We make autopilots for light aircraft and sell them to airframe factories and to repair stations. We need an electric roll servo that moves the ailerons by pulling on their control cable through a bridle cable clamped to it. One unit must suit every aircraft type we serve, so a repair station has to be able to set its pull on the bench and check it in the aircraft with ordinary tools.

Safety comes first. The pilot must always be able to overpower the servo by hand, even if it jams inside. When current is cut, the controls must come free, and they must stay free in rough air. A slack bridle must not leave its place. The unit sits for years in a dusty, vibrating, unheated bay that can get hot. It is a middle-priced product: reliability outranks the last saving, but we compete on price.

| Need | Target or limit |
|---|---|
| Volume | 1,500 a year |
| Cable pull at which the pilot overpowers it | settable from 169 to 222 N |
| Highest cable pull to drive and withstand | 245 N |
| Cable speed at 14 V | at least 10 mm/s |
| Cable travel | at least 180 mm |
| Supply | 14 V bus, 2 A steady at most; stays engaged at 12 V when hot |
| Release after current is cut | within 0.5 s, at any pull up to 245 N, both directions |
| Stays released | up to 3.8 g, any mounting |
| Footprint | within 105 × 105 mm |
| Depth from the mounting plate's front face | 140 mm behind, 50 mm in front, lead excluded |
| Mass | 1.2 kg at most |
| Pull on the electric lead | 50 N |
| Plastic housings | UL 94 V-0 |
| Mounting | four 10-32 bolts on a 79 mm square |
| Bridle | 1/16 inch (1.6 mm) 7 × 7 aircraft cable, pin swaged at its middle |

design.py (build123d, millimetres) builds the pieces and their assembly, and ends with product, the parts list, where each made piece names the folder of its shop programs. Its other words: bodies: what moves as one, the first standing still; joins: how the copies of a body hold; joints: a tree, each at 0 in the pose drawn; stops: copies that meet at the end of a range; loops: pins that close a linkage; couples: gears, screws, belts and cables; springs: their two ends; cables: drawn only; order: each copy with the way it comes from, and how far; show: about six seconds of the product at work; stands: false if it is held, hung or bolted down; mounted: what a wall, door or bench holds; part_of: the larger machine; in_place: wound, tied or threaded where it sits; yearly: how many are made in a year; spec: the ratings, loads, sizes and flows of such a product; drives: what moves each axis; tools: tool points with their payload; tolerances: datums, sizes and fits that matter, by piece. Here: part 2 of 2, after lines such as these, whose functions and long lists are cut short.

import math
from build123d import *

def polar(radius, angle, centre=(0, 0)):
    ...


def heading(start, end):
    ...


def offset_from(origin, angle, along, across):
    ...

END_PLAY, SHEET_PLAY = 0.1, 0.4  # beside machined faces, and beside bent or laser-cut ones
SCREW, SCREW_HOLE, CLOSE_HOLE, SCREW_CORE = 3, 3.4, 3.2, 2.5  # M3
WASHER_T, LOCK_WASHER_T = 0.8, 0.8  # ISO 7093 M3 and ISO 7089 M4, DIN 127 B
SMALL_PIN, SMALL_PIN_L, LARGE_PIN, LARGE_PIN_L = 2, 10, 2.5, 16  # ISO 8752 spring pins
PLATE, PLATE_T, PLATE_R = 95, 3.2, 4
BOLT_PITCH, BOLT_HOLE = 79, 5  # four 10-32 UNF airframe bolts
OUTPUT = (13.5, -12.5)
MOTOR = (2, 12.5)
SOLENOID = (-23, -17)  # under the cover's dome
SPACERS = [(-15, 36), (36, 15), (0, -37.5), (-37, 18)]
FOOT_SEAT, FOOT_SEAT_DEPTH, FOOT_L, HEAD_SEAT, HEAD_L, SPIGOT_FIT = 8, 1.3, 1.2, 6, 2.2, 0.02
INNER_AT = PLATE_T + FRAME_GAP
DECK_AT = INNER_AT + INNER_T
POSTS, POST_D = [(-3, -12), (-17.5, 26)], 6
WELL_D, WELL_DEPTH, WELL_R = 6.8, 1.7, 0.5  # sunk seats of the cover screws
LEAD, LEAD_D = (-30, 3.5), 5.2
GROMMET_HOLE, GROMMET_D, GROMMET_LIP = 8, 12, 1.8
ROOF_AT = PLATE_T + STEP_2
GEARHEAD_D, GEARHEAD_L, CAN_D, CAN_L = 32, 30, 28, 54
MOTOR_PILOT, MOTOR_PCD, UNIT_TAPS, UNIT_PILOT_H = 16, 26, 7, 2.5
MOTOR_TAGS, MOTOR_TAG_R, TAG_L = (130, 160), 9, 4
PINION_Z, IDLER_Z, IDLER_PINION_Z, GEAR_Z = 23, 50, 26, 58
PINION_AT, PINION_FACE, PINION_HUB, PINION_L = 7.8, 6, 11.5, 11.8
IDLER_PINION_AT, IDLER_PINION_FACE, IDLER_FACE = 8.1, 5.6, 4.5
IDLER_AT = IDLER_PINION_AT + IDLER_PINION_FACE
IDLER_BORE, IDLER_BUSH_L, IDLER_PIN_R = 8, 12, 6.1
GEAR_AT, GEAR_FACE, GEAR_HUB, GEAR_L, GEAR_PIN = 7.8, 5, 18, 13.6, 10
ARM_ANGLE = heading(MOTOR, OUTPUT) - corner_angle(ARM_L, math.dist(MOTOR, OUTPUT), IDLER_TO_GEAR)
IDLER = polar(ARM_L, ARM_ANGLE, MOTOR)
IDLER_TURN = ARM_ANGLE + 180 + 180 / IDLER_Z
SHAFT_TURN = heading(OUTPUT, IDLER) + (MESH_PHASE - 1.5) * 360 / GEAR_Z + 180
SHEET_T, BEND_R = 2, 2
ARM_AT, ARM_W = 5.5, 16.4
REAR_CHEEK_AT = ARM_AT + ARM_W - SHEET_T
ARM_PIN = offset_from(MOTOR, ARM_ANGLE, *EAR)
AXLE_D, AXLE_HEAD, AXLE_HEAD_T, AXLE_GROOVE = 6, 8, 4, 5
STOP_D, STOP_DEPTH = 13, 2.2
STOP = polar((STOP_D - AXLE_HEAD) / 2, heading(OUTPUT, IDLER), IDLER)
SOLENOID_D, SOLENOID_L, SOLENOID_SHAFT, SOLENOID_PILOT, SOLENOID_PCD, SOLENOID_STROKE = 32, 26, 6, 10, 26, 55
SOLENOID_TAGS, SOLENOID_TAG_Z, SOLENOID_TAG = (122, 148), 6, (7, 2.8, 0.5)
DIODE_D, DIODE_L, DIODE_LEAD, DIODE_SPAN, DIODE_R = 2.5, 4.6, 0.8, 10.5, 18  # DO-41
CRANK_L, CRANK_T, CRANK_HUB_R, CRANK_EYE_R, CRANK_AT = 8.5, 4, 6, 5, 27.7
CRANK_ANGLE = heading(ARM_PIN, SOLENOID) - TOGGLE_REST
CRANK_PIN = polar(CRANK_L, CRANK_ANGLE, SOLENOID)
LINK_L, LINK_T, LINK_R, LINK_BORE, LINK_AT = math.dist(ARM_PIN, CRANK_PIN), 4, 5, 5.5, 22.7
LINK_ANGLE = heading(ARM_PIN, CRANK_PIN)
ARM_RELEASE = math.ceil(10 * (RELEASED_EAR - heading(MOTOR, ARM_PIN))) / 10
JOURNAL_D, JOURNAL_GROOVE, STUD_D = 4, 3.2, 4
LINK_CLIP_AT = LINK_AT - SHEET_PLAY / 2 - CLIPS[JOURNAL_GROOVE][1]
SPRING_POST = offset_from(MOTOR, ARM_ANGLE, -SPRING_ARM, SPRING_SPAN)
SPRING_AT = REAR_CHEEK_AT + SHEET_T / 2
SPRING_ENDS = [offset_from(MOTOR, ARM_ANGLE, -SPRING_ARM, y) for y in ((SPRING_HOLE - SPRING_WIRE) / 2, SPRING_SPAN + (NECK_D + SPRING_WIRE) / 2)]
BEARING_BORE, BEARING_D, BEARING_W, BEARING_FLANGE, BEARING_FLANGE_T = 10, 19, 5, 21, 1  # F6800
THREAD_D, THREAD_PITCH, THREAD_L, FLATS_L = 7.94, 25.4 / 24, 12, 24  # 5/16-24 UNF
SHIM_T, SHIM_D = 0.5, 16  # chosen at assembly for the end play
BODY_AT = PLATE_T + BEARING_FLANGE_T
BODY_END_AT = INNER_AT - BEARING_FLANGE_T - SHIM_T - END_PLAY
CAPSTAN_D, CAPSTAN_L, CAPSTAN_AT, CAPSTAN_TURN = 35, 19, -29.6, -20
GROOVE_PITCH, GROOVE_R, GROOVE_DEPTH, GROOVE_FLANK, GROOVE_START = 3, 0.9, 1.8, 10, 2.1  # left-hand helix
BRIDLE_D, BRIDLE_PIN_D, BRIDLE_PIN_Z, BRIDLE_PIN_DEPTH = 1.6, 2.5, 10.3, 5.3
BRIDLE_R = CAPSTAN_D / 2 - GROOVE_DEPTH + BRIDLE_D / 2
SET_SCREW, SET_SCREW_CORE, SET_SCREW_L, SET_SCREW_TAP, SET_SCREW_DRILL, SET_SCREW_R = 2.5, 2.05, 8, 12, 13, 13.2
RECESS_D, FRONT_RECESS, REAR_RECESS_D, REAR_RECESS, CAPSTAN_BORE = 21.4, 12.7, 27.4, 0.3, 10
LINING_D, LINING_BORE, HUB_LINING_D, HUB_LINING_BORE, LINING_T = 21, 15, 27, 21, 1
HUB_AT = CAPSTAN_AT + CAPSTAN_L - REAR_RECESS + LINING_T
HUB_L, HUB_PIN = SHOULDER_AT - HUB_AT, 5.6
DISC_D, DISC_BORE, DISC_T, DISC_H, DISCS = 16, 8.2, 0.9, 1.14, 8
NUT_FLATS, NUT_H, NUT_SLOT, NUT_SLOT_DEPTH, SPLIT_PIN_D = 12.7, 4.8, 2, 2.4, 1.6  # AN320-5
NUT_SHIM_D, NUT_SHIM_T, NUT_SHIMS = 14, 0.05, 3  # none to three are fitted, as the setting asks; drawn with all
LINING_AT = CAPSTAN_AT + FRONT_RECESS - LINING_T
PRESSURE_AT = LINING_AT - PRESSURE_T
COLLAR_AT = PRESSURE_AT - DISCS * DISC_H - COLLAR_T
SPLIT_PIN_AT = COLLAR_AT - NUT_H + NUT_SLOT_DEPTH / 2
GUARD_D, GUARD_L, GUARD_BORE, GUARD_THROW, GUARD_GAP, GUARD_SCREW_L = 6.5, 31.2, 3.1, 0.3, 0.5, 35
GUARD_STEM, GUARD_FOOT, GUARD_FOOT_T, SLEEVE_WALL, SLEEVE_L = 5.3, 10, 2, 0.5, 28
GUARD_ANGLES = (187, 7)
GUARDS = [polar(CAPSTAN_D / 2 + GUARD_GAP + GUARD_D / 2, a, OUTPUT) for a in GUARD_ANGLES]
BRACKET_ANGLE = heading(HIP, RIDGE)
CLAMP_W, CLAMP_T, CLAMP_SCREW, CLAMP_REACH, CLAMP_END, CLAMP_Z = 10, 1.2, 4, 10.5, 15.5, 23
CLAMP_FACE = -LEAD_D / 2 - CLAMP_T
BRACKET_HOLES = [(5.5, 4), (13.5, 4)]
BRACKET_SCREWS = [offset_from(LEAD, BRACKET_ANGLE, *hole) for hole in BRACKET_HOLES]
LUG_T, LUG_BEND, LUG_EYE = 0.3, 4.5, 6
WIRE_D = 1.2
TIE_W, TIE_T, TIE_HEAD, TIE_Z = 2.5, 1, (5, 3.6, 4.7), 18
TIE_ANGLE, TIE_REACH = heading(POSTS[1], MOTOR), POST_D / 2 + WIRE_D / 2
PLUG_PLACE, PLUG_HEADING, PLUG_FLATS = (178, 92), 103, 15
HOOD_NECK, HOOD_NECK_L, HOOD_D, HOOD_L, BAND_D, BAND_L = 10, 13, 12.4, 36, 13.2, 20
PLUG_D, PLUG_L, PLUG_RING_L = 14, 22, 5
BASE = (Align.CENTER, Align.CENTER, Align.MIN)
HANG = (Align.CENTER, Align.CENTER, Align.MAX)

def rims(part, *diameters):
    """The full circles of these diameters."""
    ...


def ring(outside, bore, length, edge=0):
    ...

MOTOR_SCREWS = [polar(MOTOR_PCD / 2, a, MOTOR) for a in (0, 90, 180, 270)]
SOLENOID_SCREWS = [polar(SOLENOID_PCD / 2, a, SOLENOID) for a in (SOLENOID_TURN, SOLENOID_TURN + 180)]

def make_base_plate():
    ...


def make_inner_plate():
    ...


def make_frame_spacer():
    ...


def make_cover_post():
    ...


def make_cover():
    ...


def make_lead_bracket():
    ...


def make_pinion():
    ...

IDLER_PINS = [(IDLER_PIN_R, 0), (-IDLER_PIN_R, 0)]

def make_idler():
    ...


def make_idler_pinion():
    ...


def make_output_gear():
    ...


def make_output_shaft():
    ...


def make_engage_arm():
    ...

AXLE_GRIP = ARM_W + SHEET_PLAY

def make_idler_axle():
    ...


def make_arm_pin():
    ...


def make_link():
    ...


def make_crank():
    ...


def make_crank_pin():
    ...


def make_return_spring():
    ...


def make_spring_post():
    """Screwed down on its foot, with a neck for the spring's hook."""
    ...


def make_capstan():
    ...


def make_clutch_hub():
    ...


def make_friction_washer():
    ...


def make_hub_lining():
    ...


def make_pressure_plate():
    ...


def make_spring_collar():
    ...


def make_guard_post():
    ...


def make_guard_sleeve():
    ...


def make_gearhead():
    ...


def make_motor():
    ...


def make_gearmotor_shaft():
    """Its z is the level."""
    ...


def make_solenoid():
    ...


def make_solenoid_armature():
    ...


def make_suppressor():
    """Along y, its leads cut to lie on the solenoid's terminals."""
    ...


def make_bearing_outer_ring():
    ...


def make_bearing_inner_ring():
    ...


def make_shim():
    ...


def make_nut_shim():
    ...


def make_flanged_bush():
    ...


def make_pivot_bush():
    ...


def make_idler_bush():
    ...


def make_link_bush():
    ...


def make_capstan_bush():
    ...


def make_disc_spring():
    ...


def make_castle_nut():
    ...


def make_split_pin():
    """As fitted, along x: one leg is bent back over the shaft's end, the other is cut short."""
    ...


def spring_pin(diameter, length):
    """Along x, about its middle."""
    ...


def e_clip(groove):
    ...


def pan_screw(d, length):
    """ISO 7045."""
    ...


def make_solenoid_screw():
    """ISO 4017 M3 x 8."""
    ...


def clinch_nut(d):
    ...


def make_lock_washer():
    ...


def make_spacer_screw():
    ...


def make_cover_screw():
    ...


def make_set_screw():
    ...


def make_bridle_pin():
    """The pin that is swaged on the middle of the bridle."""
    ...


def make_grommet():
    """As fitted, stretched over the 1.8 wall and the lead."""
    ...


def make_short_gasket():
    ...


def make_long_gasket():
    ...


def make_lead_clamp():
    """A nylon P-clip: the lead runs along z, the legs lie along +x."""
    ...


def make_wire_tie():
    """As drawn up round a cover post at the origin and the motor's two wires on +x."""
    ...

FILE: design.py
def make_ground_lug():
    with BuildPart() as lug:
        Cylinder(2.75, LUG_T, align=BASE)
        Box(LUG_BEND, 3, LUG_T, align=(Align.MIN, Align.CENTER, Align.MIN))
        with BuildSketch(Plane(origin=(LUG_BEND, 0, 0), x_dir=(1, 0, 1), z_dir=(-1, 0, 1))):
            Rectangle(LUG_EYE, 3, align=(Align.MIN, Align.CENTER))
            with Locations((LUG_EYE, 0)):
                Circle(1.5)
                Circle(0.7, mode=Mode.SUBTRACT)
        extrude(amount=LUG_T)
        Hole(1.6)
    return lug.part


def make_plug_hood():
    with BuildPart() as hood:
        Cylinder(HOOD_NECK / 2, HOOD_NECK_L, align=BASE)
        with Locations((0, 0, HOOD_NECK_L)):
            Cylinder(HOOD_D / 2, HOOD_L - HOOD_NECK_L, align=BASE)
        fillet(hood.faces().sort_by(Axis.Z)[0].edges(), 1.5)
        Cylinder(LEAD_D / 2, HOOD_NECK_L, align=BASE, mode=Mode.SUBTRACT)
    return hood.part


def make_marker_band():
    return ring(BAND_D, HOOD_D, BAND_L)


def make_plug_body():
    with BuildPart() as plug:
        Cylinder(PLUG_D / 2, PLUG_L, align=BASE)
        chamfer(rims(plug, PLUG_D), 0.6)
        with Locations((0, 0, PLUG_L)):
            Cylinder(PLUG_D / 2 - 1.5, 8, align=HANG, mode=Mode.SUBTRACT)
            with Locations((PLUG_D / 2 - 1.5, 0)):
                Box(1.4, 1.6, 8, align=HANG)  # key
        with Locations((0, 0, PLUG_L - 8)):
            with PolarLocations(2.8, 4, 45):
                Cylinder(0.5, 6.5, align=BASE)  # contacts A to D
    return plug.part


def make_plug_ring():
    with BuildPart() as lock:
        with BuildSketch():
            RegularPolygon(PLUG_FLATS / 2, 6, major_radius=False)
            Circle(PLUG_D / 2, mode=Mode.SUBTRACT)
        extrude(amount=PLUG_RING_L)
    return lock.part


# ---------------------------------------------------------------- placing
def xyz(place, level):
    """A place on the plates at a level, in the product's frame."""
    return [level, place[0], place[1] + PLATE / 2]


def at(place, level, turn=0):
    return Pos(*xyz(place, level)) * Location(Plane.YZ) * Rot(0, 0, turn)


def way(angle, rise=0, across=1):
    """A direction at that angle in the plates, or with across=0 along the shaft."""
    return [rise, *polar(across, angle)]


FLIP = Rot(180, 0, 0)
CENTRE = (0, 0)
CLAMP_PLACE = at(LEAD, DECK_AT + CLAMP_Z, BRACKET_ANGLE)
CLAMP_SEAT = CLAMP_PLACE * Location((CLAMP_REACH, CLAMP_FACE + 2 * CLAMP_T, 0), (-90, 0, 0))
PLUG = Location(Plane(origin=(*PLUG_PLACE, PLUG_FLATS / 2), x_dir=(*polar(1, PLUG_HEADING + 90), 0), z_dir=(*polar(1, PLUG_HEADING), 0)))
GUARD_PLACES = [at(p, 0, a) * FLIP for p, a in zip(GUARDS, GUARD_ANGLES)]
PIN_LEVEL = CAPSTAN_AT + BRIDLE_PIN_Z
DIODE_ANGLE, DIODE_AT = sum(SOLENOID_TAGS) / 2, DECK_AT + SOLENOID_TAG_Z - (SOLENOID_TAG[2] + DIODE_LEAD) / 2

if __name__ == "__main__":
    spacer, post, link_bush, disc = make_frame_spacer(), make_cover_post(), make_link_bush(), make_disc_spring()
    guard_post, sleeve, lock_washer = make_guard_post(), make_guard_sleeve(), make_lock_washer()
    outer_ring, inner_ring, bush = make_bearing_outer_ring(), make_bearing_inner_ring(), make_flanged_bush()
    small_pin, large_pin = spring_pin(SMALL_PIN, SMALL_PIN_L), spring_pin(LARGE_PIN, LARGE_PIN_L)
    screw, short_screw, guard_screw = pan_screw(SCREW, 8), pan_screw(SCREW, 6), pan_screw(SCREW, GUARD_SCREW_L)
    spacer_screw, cover_screw, solenoid_screw = make_spacer_screw(), make_cover_screw(), make_solenoid_screw()
    washer, nut = ring(9, 3.2, WASHER_T), clinch_nut(SCREW)
    bearings = [at(OUTPUT, BODY_AT - BEARING_W), at(OUTPUT, BODY_END_AT + SHIM_T + BEARING_W) * FLIP]
    assembly = Compound(children=[
        at(CENTRE, 0) * make_base_plate(),  # Base plate-1
        at(CENTRE, INNER_AT) * make_inner_plate(),  # Inner plate-1
        *[at(p, PLATE_T - FOOT_L) * spacer for p in SPACERS],  # Frame spacer
        *[at(p, 0) * FLIP * spacer_screw for p in SPACERS],  # Spacer screw
        *[at(p, DECK_AT) * washer for p in SPACERS],  # Plate washer
        *[at(p, DECK_AT + WASHER_T) * screw for p in SPACERS],  # Plate screw
        *[at(p, DECK_AT) * post for p in POSTS],  # Cover post
        *[at(p, INNER_AT) * FLIP * screw for p in POSTS],  # Post screw
        at(CENTRE, PLATE_T) * make_cover(),  # Cover-1
        at(CENTRE, PLATE_T) * make_short_gasket(),  # Short gasket-1
        at(CENTRE, PLATE_T) * make_long_gasket(),  # Long gasket-1
        *[at(p, ROOF_AT - WELL_DEPTH) * cover_screw for p in POSTS],  # Cover screw
        at(LEAD, ROOF_AT) * make_grommet(),  # Grommet-1
        *[place * outer_ring for place in bearings],  # Bearing outer ring
        *[place * inner_ring for place in bearings],  # Bearing inner ring
        at(OUTPUT, 0, SHAFT_TURN) * make_output_shaft(),  # Output shaft-1
        at(OUTPUT, BODY_END_AT) * make_shim(),  # Shim-1
        at(OUTPUT, GEAR_AT, SHAFT_TURN) * make_output_gear(),  # Output gear-1
        at(OUTPUT, GEAR_AT + GEAR_PIN, SHAFT_TURN) * large_pin,  # Shaft pin-1
        at(OUTPUT, HUB_AT + HUB_PIN, SHAFT_TURN) * large_pin,  # Shaft pin-2
        at(MOTOR, DECK_AT) * make_gearhead(),  # Gearhead-1
        at(MOTOR, DECK_AT + GEARHEAD_L) * make_motor(),  # Motor-1
        at(MOTOR, 0, ARM_ANGLE) * make_gearmotor_shaft(),  # Gearmotor shaft-1
        *[at(p, INNER_AT) * FLIP * screw for p in MOTOR_SCREWS],  # Motor screw
        at(MOTOR, PINION_AT + PINION_L, ARM_ANGLE) * FLIP * make_pinion(),  # Pinion-1
        at(MOTOR, PLATE_T) * bush,  # Flanged bush-1
        at(MOTOR, ARM_AT) * FLIP * bush,  # Flanged bush-2
        at(MOTOR, ARM_AT + ARM_W) * make_pivot_bush(),  # Pivot bush-1
        at(MOTOR, ARM_AT, ARM_ANGLE) * make_engage_arm(),  # Engage arm-1
        at(ARM_PIN, REAR_CHEEK_AT) * make_arm_pin(),  # Arm pin-1
        at(IDLER, IDLER_AT, IDLER_TURN) * make_idler(),  # Idler-1
        at(IDLER, IDLER_PINION_AT, IDLER_TURN) * make_idler_pinion(),  # Idler pinion-1
        *[at(IDLER, IDLER_PINION_AT + SMALL_PIN_L / 2, IDLER_TURN) * Location((*p, 0), (0, 90, 0)) * small_pin for p in IDLER_PINS],  # Idler pin
        at(IDLER, ARM_AT + (ARM_W - IDLER_BUSH_L) / 2) * make_idler_bush(),  # Idler bush-1
        at(IDLER, ARM_AT) * make_idler_axle(),  # Idler axle-1
        at(IDLER, ARM_AT + AXLE_GRIP) * e_clip(AXLE_GROOVE),  # Axle clip-1
        at(SOLENOID, DECK_AT) * make_solenoid(),  # Solenoid-1
        at(SOLENOID, CRANK_AT, CRANK_ANGLE + 90) * make_solenoid_armature(),  # Solenoid armature-1
        *[at(p, INNER_AT) * FLIP * washer for p in SOLENOID_SCREWS],  # Solenoid washer
        *[at(p, INNER_AT - WASHER_T) * FLIP * solenoid_screw for p in SOLENOID_SCREWS],  # Solenoid screw
        at(polar(DIODE_R, DIODE_ANGLE, SOLENOID), DIODE_AT, DIODE_ANGLE) * make_suppressor(),  # Suppressor-1
        at(SOLENOID, CRANK_AT, CRANK_ANGLE) * make_crank(),  # Crank-1
        at(SOLENOID, CRANK_AT + CRANK_T / 2, CRANK_ANGLE + 90) * small_pin,  # Hub pin-1
        at(CRANK_PIN, CRANK_AT) * make_crank_pin(),  # Crank pin-1
        at(ARM_PIN, LINK_AT, LINK_ANGLE) * make_link(),  # Link-1
        *[at(p, LINK_AT) * link_bush for p in (ARM_PIN, CRANK_PIN)],  # Link bush
        at(CRANK_PIN, LINK_CLIP_AT, 90) * e_clip(JOURNAL_GROOVE),  # Link clip-1
        at(SPRING_POST, INNER_AT) * FLIP * make_spring_post(),  # Spring post-1
        at(SPRING_POST, DECK_AT) * short_screw,  # Spring post screw-1
        at(SPRING_ENDS[0], SPRING_AT, ARM_ANGLE + 90) * Rot(0, 90, 90) * make_return_spring(),  # Return spring-1
        at(OUTPUT, HUB_AT, SHAFT_TURN) * make_clutch_hub(),  # Clutch hub-1
        at(OUTPUT, HUB_AT - LINING_T) * make_hub_lining(),  # Hub lining-1
        at(OUTPUT, LINING_AT) * make_friction_washer(),  # Friction washer-1
        at(OUTPUT, CAPSTAN_AT, CAPSTAN_TURN) * make_capstan(),  # Capstan-1
        at(OUTPUT, CAPSTAN_AT + FRONT_RECESS) * make_capstan_bush(),  # Capstan bush-1
        at(OUTPUT, PIN_LEVEL, CAPSTAN_TURN) * Location((CAPSTAN_D / 2 - BRIDLE_PIN_DEPTH, 0, 0), (0, 90, 0)) * make_bridle_pin(),  # Bridle pin-1
        at(polar(SET_SCREW_R, CAPSTAN_TURN, OUTPUT), PIN_LEVEL - BRIDLE_PIN_D / 2 + 0.05 - SET_SCREW_L) * FLIP * make_set_screw(),  # Set screw-1
        at(OUTPUT, PRESSURE_AT, SHAFT_TURN) * make_pressure_plate(),  # Pressure plate-1
        *[at(OUTPUT, PRESSURE_AT - (k + k % 2) * DISC_H) * Rot(180 * (1 - k % 2), 0, 0) * disc for k in range(DISCS)],  # Disc spring
        at(OUTPUT, COLLAR_AT) * make_spring_collar(),  # Spring collar-1
        *[at(OUTPUT, COLLAR_AT - (k + 1) * NUT_SHIM_T) * make_nut_shim() for k in range(NUT_SHIMS)],  # Nut shim
        at(OUTPUT, COLLAR_AT - NUT_SHIMS * NUT_SHIM_T, SHAFT_TURN) * FLIP * make_castle_nut(),  # Castle nut-1
        at(OUTPUT, SPLIT_PIN_AT, SHAFT_TURN) * make_split_pin(),  # Split pin-1
        *[place * Pos(0, -GUARD_THROW) * guard_post for place in GUARD_PLACES],  # Guard post
        *[place * Pos(0, -GUARD_THROW, GUARD_L - SLEEVE_L - END_PLAY) * sleeve for place in GUARD_PLACES],  # Guard sleeve
        *[place * Pos(0, 0, GUARD_L) * lock_washer for place in GUARD_PLACES],  # Guard washer
        *[place * Pos(0, 0, GUARD_L + LOCK_WASHER_T) * guard_screw for place in GUARD_PLACES],  # Guard screw
        *[at(p, INNER_AT) * FLIP * nut for p in BRACKET_SCREWS],  # Bracket nut
        at(LEAD, DECK_AT, BRACKET_ANGLE) * make_lead_bracket(),  # Lead bracket-1
        at(BRACKET_SCREWS[0], DECK_AT + SHEET_T, BRACKET_ANGLE + 180) * make_ground_lug(),  # Ground lug-1
        at(BRACKET_SCREWS[0], DECK_AT + SHEET_T + LUG_T) * short_screw,  # Bracket screw-1
        at(BRACKET_SCREWS[1], DECK_AT + SHEET_T) * short_screw,  # Bracket screw-2
        CLAMP_PLACE * make_lead_clamp(),  # Lead clamp-1
        CLAMP_SEAT * Pos(0, 0, -2 * CLAMP_T - SHEET_T) * FLIP * clinch_nut(CLAMP_SCREW),  # Clamp nut-1
        CLAMP_SEAT * ring(9, 4.3, WASHER_T),  # Clamp washer-1
        CLAMP_SEAT * Pos(0, 0, WASHER_T) * pan_screw(CLAMP_SCREW, 8),  # Clamp screw-1
        at(POSTS[1], DECK_AT + TIE_Z, TIE_ANGLE) * make_wire_tie(),  # Wire tie-1
        PLUG * make_plug_hood(),  # Plug hood-1
        PLUG * Pos(0, 0, HOOD_NECK_L + 1) * make_marker_band(),  # Marker band-1
        PLUG * Pos(0, 0, HOOD_L) * make_plug_body(),  # Plug body-1
        PLUG * Pos(0, 0, HOOD_L + 2) * make_plug_ring(),  # Plug ring-1
    ])


# ---------------------------------------------------------------- product
def made(folder, material, finish):
    return {"folder": folder, "material": material, "finish": finish}


def bought(name, material, finish, grams, **more):
    return {"bought": name, "material": material, "finish": finish, "grams": grams, **more}


def taps(places):
    return [{"male": False, "d": SCREW, "pitch": 0.5, "from": [*p, 0], "to": [*p, UNIT_TAPS]} for p in places]


def copies(name, count):
    return [f"{name}-{k + 1}" for k in range(count)]


def put(names, direction=None, travel=40):
    step = {"put": names if isinstance(names, list) else [names]}
    return {**step, "from": direction, "travel": travel} if direction else step


def hinge(name, on, moves, place, level, **more):
    return {"name": name, "type": "hinge", "on": on, "moves": moves, "at": xyz(place, level), "axis": REAR, **more}


def wire(finish, *stations):
    """An inside wire through (place, level, direction)."""
    return {"d": WIRE_D, "finish": finish, "through": [["frame", xyz(place, level), direction] for place, level, direction in stations]}


def smooth(body, points, before):
    """Stations along points, each heading from the point before it to the one after."""
    line = [before, *points, points[-1]]
    return [[body, list(p), [b - a for a, b in zip(line[k], line[k + 2])]] for k, p in enumerate(points)]


def in_groove(body, angle):
    """The bridle's station in the groove at that angle; it moves toward the plate as the angle falls."""
    level = PIN_LEVEL + (CAPSTAN_TURN - angle) * GROOVE_PITCH / 360
    return [body, xyz(polar(BRIDLE_R + 0.1, angle, OUTPUT), level), way(angle - 90, GROOVE_PITCH / (2 * math.pi * BRIDLE_R))]


def backward(station):
    return [station[0], station[1], [-v for v in station[2]]]


def by_lead(along, across):
    return offset_from(LEAD, BRACKET_ANGLE, along, across)


FRONT, REAR = [-1, 0, 0], [1, 0, 0]
# The gearmotor and the solenoid are ordered with these shafts and to these ratings. The gearhead's output has 0.1 of radial play,
# so its tip finds the base plate's bush unforced; the solenoid's bearings carry 75 N at most
GEARMOTOR = "planetary gear motor 32 mm, 14 V, 250:1, 34.9 rpm, 1 N m, 1.2 A"
ROTARY_SOLENOID = "rotary solenoid actuator 32 mm on ball bearings, 200 N radial, 14 V, 10 W continuous, 55 deg stroke, 0.04 N m, 0.3 N m seated"
DRY_BUSH = "mild steel strip with sintered bronze and PTFE lining", "tin-plated steel"
BALL_BEARING = "flanged ball bearing F6800-2Z C3, 10 x 19 x 5"
CONNECTOR = "miniature hexagon cable plug, 4 contacts, 5 A, with hood and lock ring"
CABLE_PULL = 245  # N at the top of the clutch's range; aircraft ask for 169 to 222, and it is drawn at the lowest
JACKET_END = DECK_AT + CLAMP_Z - CLAMP_W / 2 - 1
LUG = by_lead(BRACKET_HOLES[0][0] - LUG_BEND - LUG_EYE / math.sqrt(2), BRACKET_HOLES[0][1]), DECK_AT + SHEET_T + LUG_EYE / math.sqrt(2) + 0.4
COIL_TAGS = [(polar(SOLENOID_D / 2 + 2.4, a, SOLENOID), DECK_AT + SOLENOID_TAG_Z + 0.3) for a in SOLENOID_TAGS]
RETURN_R, RETURN_ANGLE = math.dist(LUG[0], COIL_TAGS[1][0]) / 2, heading(LUG[0], COIL_TAGS[1][0])
RETURN_LOOP = polar(RETURN_R, RETURN_ANGLE, LUG[0]), LUG[1] + RETURN_R, way(RETURN_ANGLE)
MOTOR_END = DECK_AT + GEARHEAD_L + CAN_L
WIRE_R = CAN_D / 2 + WIRE_D / 2 + 0.1

product = {
    "name": "Autopilot roll servo, 14 V",
    "yearly": 1500,
    "part_of": "light aircraft autopilot",
    "stands": False,
    "mounted": ["Base plate-1"],
    "pieces": {
        "Base plate": made("base_plate", "aluminium 6061-T6", "aluminium"),
        "Inner plate": made("inner_plate", "aluminium 6061-T6", "aluminium"),
        "Frame spacer": made("frame_spacer", "aluminium 6061-T6", "aluminium"),
        "Cover post": made("cover_post", "aluminium 6061-T6", "aluminium"),
        "Cover": made("cover", "PC-ABS V0", "#26282c plastic"),
        "Lead bracket": made("lead_bracket", "steel DC01", "zinc steel"),
        "Output shaft": made("output_shaft", "stainless steel 420", "stainless steel"),
        "Output gear": made("output_gear", "alloy steel 42CrMo4", "steel"),
        "Idler": made("idler", "alloy steel 42CrMo4", "steel"),
        "Idler pinion": made("idler_pinion", "alloy steel 42CrMo4", "steel"),
        "Pinion": made("pinion", "alloy steel 42CrMo4", "steel"),
        "Engage arm": made("engage_arm", "steel DC01", "zinc steel"),
        "Idler axle": made("idler_axle", "stainless steel 420", "stainless steel"),
        "Arm pin": made("arm_pin", "stainless steel 420", "stainless steel"),
        "Link": made("link", "mild steel S235", "zinc steel"),
        "Crank": made("crank", "structural steel S355", "zinc steel"),
        "Crank pin": made("crank_pin", "stainless steel 420", "stainless steel"),
        "Return spring": made("return_spring", "spring steel", "steel"),
        "Spring post": made("spring_post", "stainless steel 303", "stainless steel"),
        "Capstan": made("capstan", "aluminium 6061-T6", "aluminium"),
        "Clutch hub": made("clutch_hub", "stainless steel 420", "stainless steel"),
        # Both linings are woven brake lining in phenolic resin, with a friction of 0.3 to 0.4
        "Friction washer": made("friction_washer", "phenolic laminate", "#3a2c22 plastic"),
        "Hub lining": made("hub_lining", "phenolic laminate", "#3a2c22 plastic"),
        "Pressure plate": made("pressure_plate", "stainless steel 420", "stainless steel"),
        "Spring collar": made("spring_collar", "stainless steel 420", "stainless steel"),
        "Guard post": made("guard_post", "stainless steel 420", "stainless steel"),
        "Guard sleeve": made("guard_sleeve", "PA6", "#e2dcb4 plastic"),
        "Gearhead": bought(GEARMOTOR, "steel", "steel", 150, threads=taps([polar(MOTOR_PCD / 2, heading(MOTOR, p)) for p in MOTOR_SCREWS])),
        "Motor": bought(GEARMOTOR, "steel", "zinc steel", 170),
        "Gearmotor shaft": bought(GEARMOTOR, "hardened steel", "steel", 14),
        "Solenoid": bought(ROTARY_SOLENOID, "steel and copper", "zinc steel", 115, threads=taps([polar(SOLENOID_PCD / 2, heading(SOLENOID, p)) for p in SOLENOID_SCREWS])),
        "Solenoid armature": bought(ROTARY_SOLENOID, "steel", "steel", 20),
        "Bearing outer ring": bought(BALL_BEARING, "bearing steel", "steel", 4.3),
        "Bearing inner ring": bought(BALL_BEARING, "bearing steel", "steel", 1.9),
        "Shim": bought("shim ring 10 x 16 x 0.5, steel, DIN 988", "steel", "steel", 0.5),
        "Nut shim": bought("shim ring 8 x 14 x 0.05, spring steel", "spring steel", "steel", 0.04),
        "Suppressor": bought("transient suppressor diode P4KE24CA, 24 V, both ways, DO-41", "epoxy and tinned copper", "black plastic", 0.15),
        "Flanged bush": bought("flanged composite bush 6 x 8 x 4, flange 12", *DRY_BUSH, 1.1),
        "Pivot bush": bought("flanged composite bush 8 x 10 x 5.5, flange 15", *DRY_BUSH, 1.9),
        "Link bush": bought("wrapped composite bush 4 x 5.5 x 4", *DRY_BUSH, 0.3),
        "Capstan bush": bought("wrapped composite bush 8 x 10 x 6", *DRY_BUSH, 1.3),  # dry, beside the linings

        "Idler bush": bought("sintered bronze bush 6 x 8 x 12", "sintered bronze", "bronze", 1.8),
        "Disc spring": bought("disc spring DIN 2093 A, 16 x 8.2 x 0.9, 1010 N", "spring steel", "blackened steel", 1.05),
        "Castle nut": bought("shear castle nut AN320-5, 5/16-24 UNF", "steel", "zinc steel", 2.7,
                             threads=[{"male": False, "d": THREAD_D, "pitch": THREAD_PITCH, "from": [0, 0, 0], "to": [0, 0, NUT_H]}]),
        "Split pin": bought("opened split pin ISO1234 1.6 x 25", "mild steel", "zinc steel", 0.3, flexible=True),
        **{name: bought("slotted spring pin ISO 8752 2 x 10, heavy duty, 2.82 kN", "spring steel", "blackened steel", 0.15, flexible=True) for name in ("Hub pin", "Idler pin")},
        "Shaft pin": bought("slotted spring pin ISO 8752 2.5 x 16, heavy duty, 4.38 kN", "spring steel", "blackened steel", 0.4, flexible=True),
        "Axle clip": {"bought": "DIN6799 5"},
        "Link clip": {"bought": "DIN6799 3.2"},
        # Every screw is bought with a nylon locking patch (DIN 267-28) against vibration
        "Spacer screw": {"bought": "ISO10642 M3x10"},
        **{name: {"bought": "ISO7045 M3x8"} for name in ("Plate screw", "Post screw", "Motor screw")},
        "Solenoid screw": {"bought": "ISO4017 M3x8"},  # a spanner reaches it between the plates
        **{name: {"bought": "ISO7045 M3x6"} for name in ("Bracket screw", "Spring post screw")},
        **{name: bought("large washer ISO7093 M3, 9 x 0.8", "steel", "zinc steel", 0.35) for name in ("Plate washer", "Solenoid washer")},
        "Bracket nut": {"bought": "CLINCH M3"},
        "Guard screw": {"bought": "ISO7045 M3x35"},
        "Guard washer": bought("spring lock washer M3, DIN 127 B, 3.1 x 6.2 x 0.8", "spring steel", "blackened steel", 0.1),
        "Cover screw": {"bought": "ISO7380 M3x8", "finish": "yellow zinc steel"},
        "Set screw": {"bought": "ISO4026 M2.5x8"},
        "Clamp screw": {"bought": "ISO7045 M4x8"},
        "Clamp nut": {"bought": "CLINCH M4"},
        "Clamp washer": {"bought": "ISO7089 M4"},
        "Bridle pin": bought("swaged pin of the bridle, 1.6 mm 7 x 7 aircraft cable", "stainless steel", "stainless steel", 0.2),
        "Grommet": bought("rubber grommet for an 8 mm hole, 8 x 5, 1.5 mm panel", "rubber", "black rubber", 0.5, flexible=True),
        "Short gasket": bought("gasket strip with one lip, knife-cut from self-adhesive closed-cell neoprene sheet 3 mm, short", "rubber", "black rubber", 0.2, flexible=True),
        "Long gasket": bought("gasket strip with one lip, knife-cut from self-adhesive closed-cell neoprene sheet 3 mm, long", "rubber", "black rubber", 0.4, flexible=True),
        "Lead clamp": bought("nylon P-clip 5 mm, 10 wide, M4, black", "PA6", "black plastic", 0.6, flexible=True),
        "Wire tie": bought("cable tie 2.5 x 100, nylon, 80 N", "PA66", "white plastic", 0.2, flexible=True),
        "Ground lug": bought("solder tag M3, tail bent up 45 deg", "brass, tinned", "tinned", 0.1),
        "Plug hood": bought(CONNECTOR, "PA6", "#8d8e92 plastic", 4),
        "Plug body": bought(CONNECTOR, "diallyl phthalate and brass", "#2f86cf plastic", 6),
        "Plug ring": bought(CONNECTOR, "brass", "nickel", 2),
        "Marker band": bought("heat-shrink cable marker sleeve 12 x 20", "polyolefin", "#f0d414 plastic", 0.3),
    },
    "bodies": {
        "frame": ["Base plate-1"],
        "shaft": ["Output shaft-1", "Output gear-1", "Shim-1", "Clutch hub-1", "Pressure plate-1", "Spring collar-1", "Castle nut-1", "Split pin-1",
                  *copies("Shaft pin", 2), *copies("Bearing inner ring", 2), *copies("Disc spring", DISCS), *copies("Nut shim", NUT_SHIMS)],
        "drum": ["Capstan-1", "Capstan bush-1", "Bridle pin-1", "Set screw-1", "Friction washer-1", "Hub lining-1"],
        "pinion": ["Gearmotor shaft-1", "Pinion-1"],
        "arm": ["Engage arm-1", "Flanged bush-2", "Pivot bush-1", "Arm pin-1", "Idler axle-1", "Axle clip-1"],  # the axle is a running fit and may creep round
        "idler": ["Idler-1", "Idler pinion-1", "Idler bush-1", *copies("Idler pin", 2)],
        "crank": ["Solenoid armature-1", "Crank-1", "Hub pin-1", "Crank pin-1", "Link clip-1"],
        "link": ["Link-1", *copies("Link bush", 2)],
    },
    "joins": [
        ["Bearing inner ring-1", "Output shaft-1", "press"], ["Bearing inner ring-2", "Output shaft-1", "press"],
        ["Flanged bush-1", "Base plate-1", "press"], ["Flanged bush-2", "Engage arm-1", "press"], ["Pivot bush-1", "Engage arm-1", "press"],
        *[[name, gear, "press"] for name in ("Idler bush-1", *copies("Idler pin", 2)) for gear in ("Idler-1", "Idler pinion-1")],
        ["Link bush-1", "Link-1", "press"], ["Link bush-2", "Link-1", "press"], ["Capstan bush-1", "Capstan-1", "press"],
        ["Friction washer-1", "Capstan-1", "glue"], ["Hub lining-1", "Capstan-1", "glue"],  # bonded, so that the clutch slips on its ground steel faces
        ["Shaft pin-1", "Output gear-1", "press"], ["Shaft pin-1", "Output shaft-1", "press"],
        ["Shaft pin-2", "Clutch hub-1", "press"], ["Shaft pin-2", "Output shaft-1", "press"],
        ["Hub pin-1", "Crank-1", "press"], ["Hub pin-1", "Solenoid armature-1", "press"],
        ["Crank pin-1", "Crank-1", "press"], ["Arm pin-1", "Engage arm-1", "press"], ["Suppressor-1", "Solenoid-1", "solder"],
        ["Axle clip-1", "Idler axle-1", "snap"], ["Link clip-1", "Crank pin-1", "snap"], ["Grommet-1", "Cover-1", "snap"],
        ["Bracket nut-1", "Inner plate-1", "press"], ["Bracket nut-2", "Inner plate-1", "press"], ["Clamp nut-1", "Lead bracket-1", "press"],
        ["Wire tie-1", "Cover post-2", "tie"],
        ["Short gasket-1", "Base plate-1", "glue"], ["Long gasket-1", "Base plate-1", "glue"],
        ["Marker band-1", "Plug hood-1", "crimp"],  # shrunk on with hot air
    ],
    "joints": [
        hinge("capstan", "frame", "shaft", OUTPUT, 0, range=[-330, 390]),  # the bridle's wraps; the servo has no stop of its own
        hinge("slip clutch", "shaft", "drum", OUTPUT, PIN_LEVEL, holds_by=["Hub lining-1", "Clutch hub-1"]),  # and the friction washer on the pressure plate
        hinge("solenoid", "frame", "crank", SOLENOID, DECK_AT, range=[-SOLENOID_STROKE, 0]),  # released to seated, between its own stops
        hinge("link", "crank", "link", CRANK_PIN, LINK_AT + LINK_T / 2),
        hinge("engage arm", "frame", "arm", MOTOR, ARM_AT + ARM_W / 2, range=[ARM_RELEASE, 0]),
        hinge("idler", "arm", "idler", IDLER, IDLER_AT),
        hinge("gearmotor", "arm", "pinion", MOTOR, DECK_AT),  # it turns in the gearhead on the frame, and the arm swings on it
    ],
    "stops": [{"joint": "engage arm", "at": 0, "between": ["Idler axle-1", "Base plate-1"]}],
    "loops": [{"between": ["link", "arm"], "at": xyz(ARM_PIN, LINK_AT + LINK_T / 2), "axis": REAR}],
    # The idler follows the capstan only in mesh; released, it turns with the motor alone and the capstan is free
    "couples": [
        {"follows": "idler", "drive": "capstan", "ratio": -GEAR_Z / IDLER_PINION_Z, "between": ["Idler pinion-1", "Output gear-1"]},
        {"follows": "gearmotor", "drive": "idler", "ratio": -IDLER_Z / PINION_Z, "between": ["Pinion-1", "Idler-1"]},
    ],
    "springs": [{"copy": "Return spring-1", "from": ["arm", xyz(SPRING_ENDS[0], SPRING_AT)], "to": ["frame", xyz(SPRING_ENDS[1], SPRING_AT)]}],
    # Capstan: 1 N m x 4.85 x 0.87 = 4.2 N m at 7.2 rpm; the clutch slips at 4 N m at most, so there is no higher peak.
    # Arm: the solenoid starts with 0.04 N m x 5.7, against the spring's 0.09 and 0.02 of weight; hot it has 0.13 at 14 V and 0.1 at 12 V,
    # so it then pulls in only from about 13 V.
    # Seated it has 0.3 N m x 19, of which teeth and spring ask 2.2 at the highest cable pull.
    "drives": [
        {"joint": "capstan", "by": ["Gearhead-1", "Gearmotor shaft-1"], "rated": 4.2, "peak": 4.2, "speed": 43, "with": "engage arm"},
        {"joint": "engage arm", "by": ["Solenoid-1", "Solenoid armature-1"], "rated": 0.23, "peak": 5.7, "speed": 100},  # on or off, and one way only
    ],
    "tools": [{"on": "Capstan-1", "at": xyz(polar(BRIDLE_R, CAPSTAN_TURN, OUTPUT), PIN_LEVEL), "payload_kg": 23}],  # a cable pull of 50 lbf
    # Supply: the aircraft's 14 V bus, through a 5 A breaker and the autopilot master switch; 2 A at most. The servo has no board or sensor.
    # The solenoid's 10 W leave through the inner plate and the spacers into the base plate; the case is bonded to contact B by the lug's screw.
    # Contact A: engage rail, 14 V, 0.7 A, through the disconnect relay -> red wire -> solenoid. The wheel button opens it and the idler drops out.
    # The suppressor across the coil spares the relay's contact and lets the current die in a few milliseconds.
    # Contact B: ground and shield -> black wire -> ground lug -> black wire -> solenoid return.
    # Contacts C and D: motor rail from the panel amplifier, -14 to +14 V, 1.2 A -> white and blue wires -> motor. The master switch cuts both rails.
    "cables": [
        {"d": LEAD_D, "finish": "#86826c plastic", "through": [
            ["frame", xyz(LEAD, JACKET_END), REAR], ["frame", xyz(LEAD, ROOF_AT + GROMMET_LIP), REAR],
            *smooth("frame", [(87, -31, 48), (101, -32, 43.5), (117, -31, 41), (133, -29, 37), (148, -22, 31.5), (160, -4, 21), (170, 30, 9), (175, 62, 5.5)], (72, -30, 51))[:-1],
            ["frame", [176, 62, 5.5], [0.12, 1, 0]],
            ["frame", [*polar(5, PLUG_HEADING, PLUG_PLACE), PLUG_FLATS / 2], [*polar(1, PLUG_HEADING), 0]]]},
        wire("red plastic", (by_lead(-1.2, -0.4), JACKET_END, FRONT), (*COIL_TAGS[0], FRONT)),
        wire("black plastic", (by_lead(-0.6, 1.2), JACKET_END, FRONT), (*LUG, FRONT)),
        wire("black plastic", (*LUG, REAR), RETURN_LOOP, (*COIL_TAGS[1], FRONT)),
        *[wire(finish, (by_lead(0.9, across), JACKET_END, FRONT), (by_lead(7, across), JACKET_END - 6, way(BRACKET_ANGLE)), (by_lead(18, across - 2.3), JACKET_END - 6, way(BRACKET_ANGLE)),
               (offset_from(POSTS[1], TIE_ANGLE, TIE_REACH, across), DECK_AT + TIE_Z, REAR), (polar(GEARHEAD_D / 2 + 1, angle, MOTOR), DECK_AT + GEARHEAD_L - 1, REAR),
               (polar(WIRE_R, angle, MOTOR), ROOF_AT + 4, REAR), (polar(WIRE_R, angle, MOTOR), MOTOR_END - 1.5, REAR),
               (polar(MOTOR_TAG_R + 0.3, angle, MOTOR), MOTOR_END + TAG_L - 0.5, way(angle + 180)))
          for finish, across, angle in zip(("white plastic", "blue plastic"), (WIRE_D / 2, -WIRE_D / 2), MOTOR_TAGS)],
        {"d": BRIDLE_D, "finish": "dark grey steel", "through": [
            backward(in_groove("drum", CAPSTAN_TURN)), backward(in_groove("frame", 0)),
            *smooth("frame", [(-19.5, 27, 60), (-21, 24, 79), (-26.5, 18, 101), (-32, 8, 117), (-41, -5, 132), (-52, -20, 147), (-58.5, -38, 161), (-61, -52, 169.5), (-62, -72, 180)], (-19.5, 27.5, 36))]},
        {"d": BRIDLE_D, "finish": "dark grey steel", "through": [
            *[in_groove("drum", CAPSTAN_TURN - a) for a in range(0, 151, 50)],
            ["frame", xyz(polar(BRIDLE_R + 3.5, 90, OUTPUT), -16), way(0, 0.05)],
            *[in_groove("frame", a) for a in range(-345, -550, -40)],
            *smooth("frame", [(-10, -4, 45), (-5.5, 4, 50.5), (-4.5, 22, 50), (-5, 42, 36), (-3, 58, 14), (8, 76, 2), (40, 92, 0.8)], (-14, -6, 37))]},
    ],
    "order": [
        put("Base plate-1"),
        put("Short gasket-1", REAR), put("Long gasket-1", REAR),
        put("Flanged bush-1", REAR), put(copies("Frame spacer", 4), REAR), put(copies("Spacer screw", 4), FRONT),
        {"group": "output", "steps": [
            put("Output shaft-1"), put("Output gear-1", REAR), put("Shaft pin-1", way(SHAFT_TURN)), put("Shim-1", REAR),
            put(["Bearing outer ring-1", "Bearing inner ring-1"], FRONT, 50), put(["Bearing outer ring-2", "Bearing inner ring-2"], REAR)]},
        put("@output", REAR, 60),
        {"group": "idler", "steps": [put("Idler pinion-1"), put("Idler bush-1", REAR), put("Idler-1", REAR), put(copies("Idler pin", 2), FRONT)]},
        {"group": "arm", "steps": [
            put("Engage arm-1"), put("Arm pin-1", FRONT), put("Pinion-1", way(ARM_ANGLE + 90)), put("Flanged bush-2", FRONT), put("Pivot bush-1", REAR),
            put("@idler", way(ARM_ANGLE), 50), put("Idler axle-1", FRONT), put("Axle clip-1", way(180))]},
        {"group": "link", "steps": [put("Link-1"), put(copies("Link bush", 2), REAR)]},
        {"group": "crank", "steps": [put("Crank-1"), put("Crank pin-1", FRONT), put("@link", FRONT), put("Link clip-1", way(270))]},
        {"group": "bracket", "steps": [put("Lead bracket-1"), put("Clamp nut-1", way(BRACKET_ANGLE - 90))]},
        {"group": "drive", "steps": [
            put("Inner plate-1"), put(copies("Bracket nut", 2), FRONT), put("Spring post-1", FRONT), put("Spring post screw-1", REAR),
            put("@bracket", REAR), put("Ground lug-1", REAR), put(copies("Bracket screw", 2), REAR),
            put(copies("Cover post", 2), REAR), put(copies("Post screw", 2), FRONT),
            put("Solenoid-1", REAR), put("Solenoid armature-1", REAR, 60),  # one unit as bought
            put("Suppressor-1", way(DIODE_ANGLE)), put(copies("Solenoid washer", 2), FRONT), put(copies("Solenoid screw", 2), FRONT),
            put("@crank", FRONT), put("Hub pin-1", way(CRANK_ANGLE - 90)),
            put(["Gearhead-1", "Motor-1", "Gearmotor shaft-1"], REAR, 60), put(copies("Motor screw", 4), FRONT),
            put("@arm", FRONT), put("Return spring-1", way(ARM_ANGLE + 180))]},
        # The teeth and the mesh stop are brushed with aircraft gear grease (MIL-PRF-23827) before the frame is closed.
        put("@drive", REAR, 50), put(copies("Plate washer", 4), REAR), put(copies("Plate screw", 4), REAR),
        # The solenoid is switched on, pushed along its slots with 20 N so that it draws the arm onto the mesh stop, and its screws are tightened to 1 N m.
        # The lead is threaded through grommet and cover before it is soldered, and the cover slides home along it later
        put("Lead clamp-1", way(BRACKET_ANGLE + 90)), put("Clamp washer-1", way(BRACKET_ANGLE + 90)), put("Clamp screw-1", way(BRACKET_ANGLE + 90)),
        {"put": ["Wire tie-1"], "in_place": "tied"},
        put("Clutch hub-1", FRONT, 50), put("Shaft pin-2", way(SHAFT_TURN + 180)),
        {"group": "capstan", "steps": [
            put("Capstan-1"), put("Capstan bush-1", REAR), put("Hub lining-1", REAR), put("Friction washer-1", FRONT),
            put("Bridle pin-1", way(CAPSTAN_TURN)), put("Set screw-1", FRONT)]},
        put("@capstan", FRONT, 50), put("Pressure plate-1", FRONT),
        *[put(name, FRONT) for name in copies("Disc spring", DISCS)],
        put("Spring collar-1", FRONT), *[put(name, FRONT) for name in copies("Nut shim", NUT_SHIMS)], put("Castle nut-1", FRONT), {"put": ["Split pin-1"], "in_place": "opened"},
        {"group": "cover", "steps": [put("Cover-1"), put("Grommet-1", REAR)]},
        put("@cover", REAR, 130), put(copies("Cover screw", 2), REAR),
        *[put(name, way(angle)) for name, angle in zip(copies("Guard post", 2), GUARD_ANGLES)],
        *[put(copies(name, 2), FRONT) for name in ("Guard sleeve", "Guard washer", "Guard screw")],
        {"group": "plug", "steps": [put(["Plug hood-1", "Plug body-1", "Plug ring-1"]), put("Marker band-1", [*polar(-1, PLUG_HEADING), 0])]},
        put("@plug", [0, 0, 1]),
    ],
    "show": [
        {"move": {"engage arm": ARM_RELEASE}, "seconds": 0.4},
        {"move": {"engage arm": 0}, "seconds": 0.4},
        {"move": {"capstan": -90}, "seconds": 2.1, "steady": True},
        {"move": {"slip clutch": 45}, "seconds": 0.6},
        {"move": {"slip clutch": 0}, "seconds": 0.6},
        {"move": {"capstan": 0}, "seconds": 2.1, "steady": True},
    ],
    "tolerances": {
        "Base plate": {"features": [{"at": [*STOP, PLATE_T - STOP_DEPTH / 2], "d": STOP_D, "size": "H7", "position": 0.03}]},
        "Idler axle": {"features": [{"at": [AXLE_HEAD / 2, 0, -AXLE_HEAD_T / 2], "size": "h6", "position": 0.01}]},
    },
    "spec": {"grams": 1040, "volts": 14, "watts": 28, "mates": [["Base plate-1", f"holes {BOLT_PITCH}"]],
             "loads": [{"on": "Capstan-1", "newtons": CABLE_PULL, "way": [0, 1, 0], "at": xyz(polar(BRIDLE_R, 90, OUTPUT), PIN_LEVEL)}]},
}
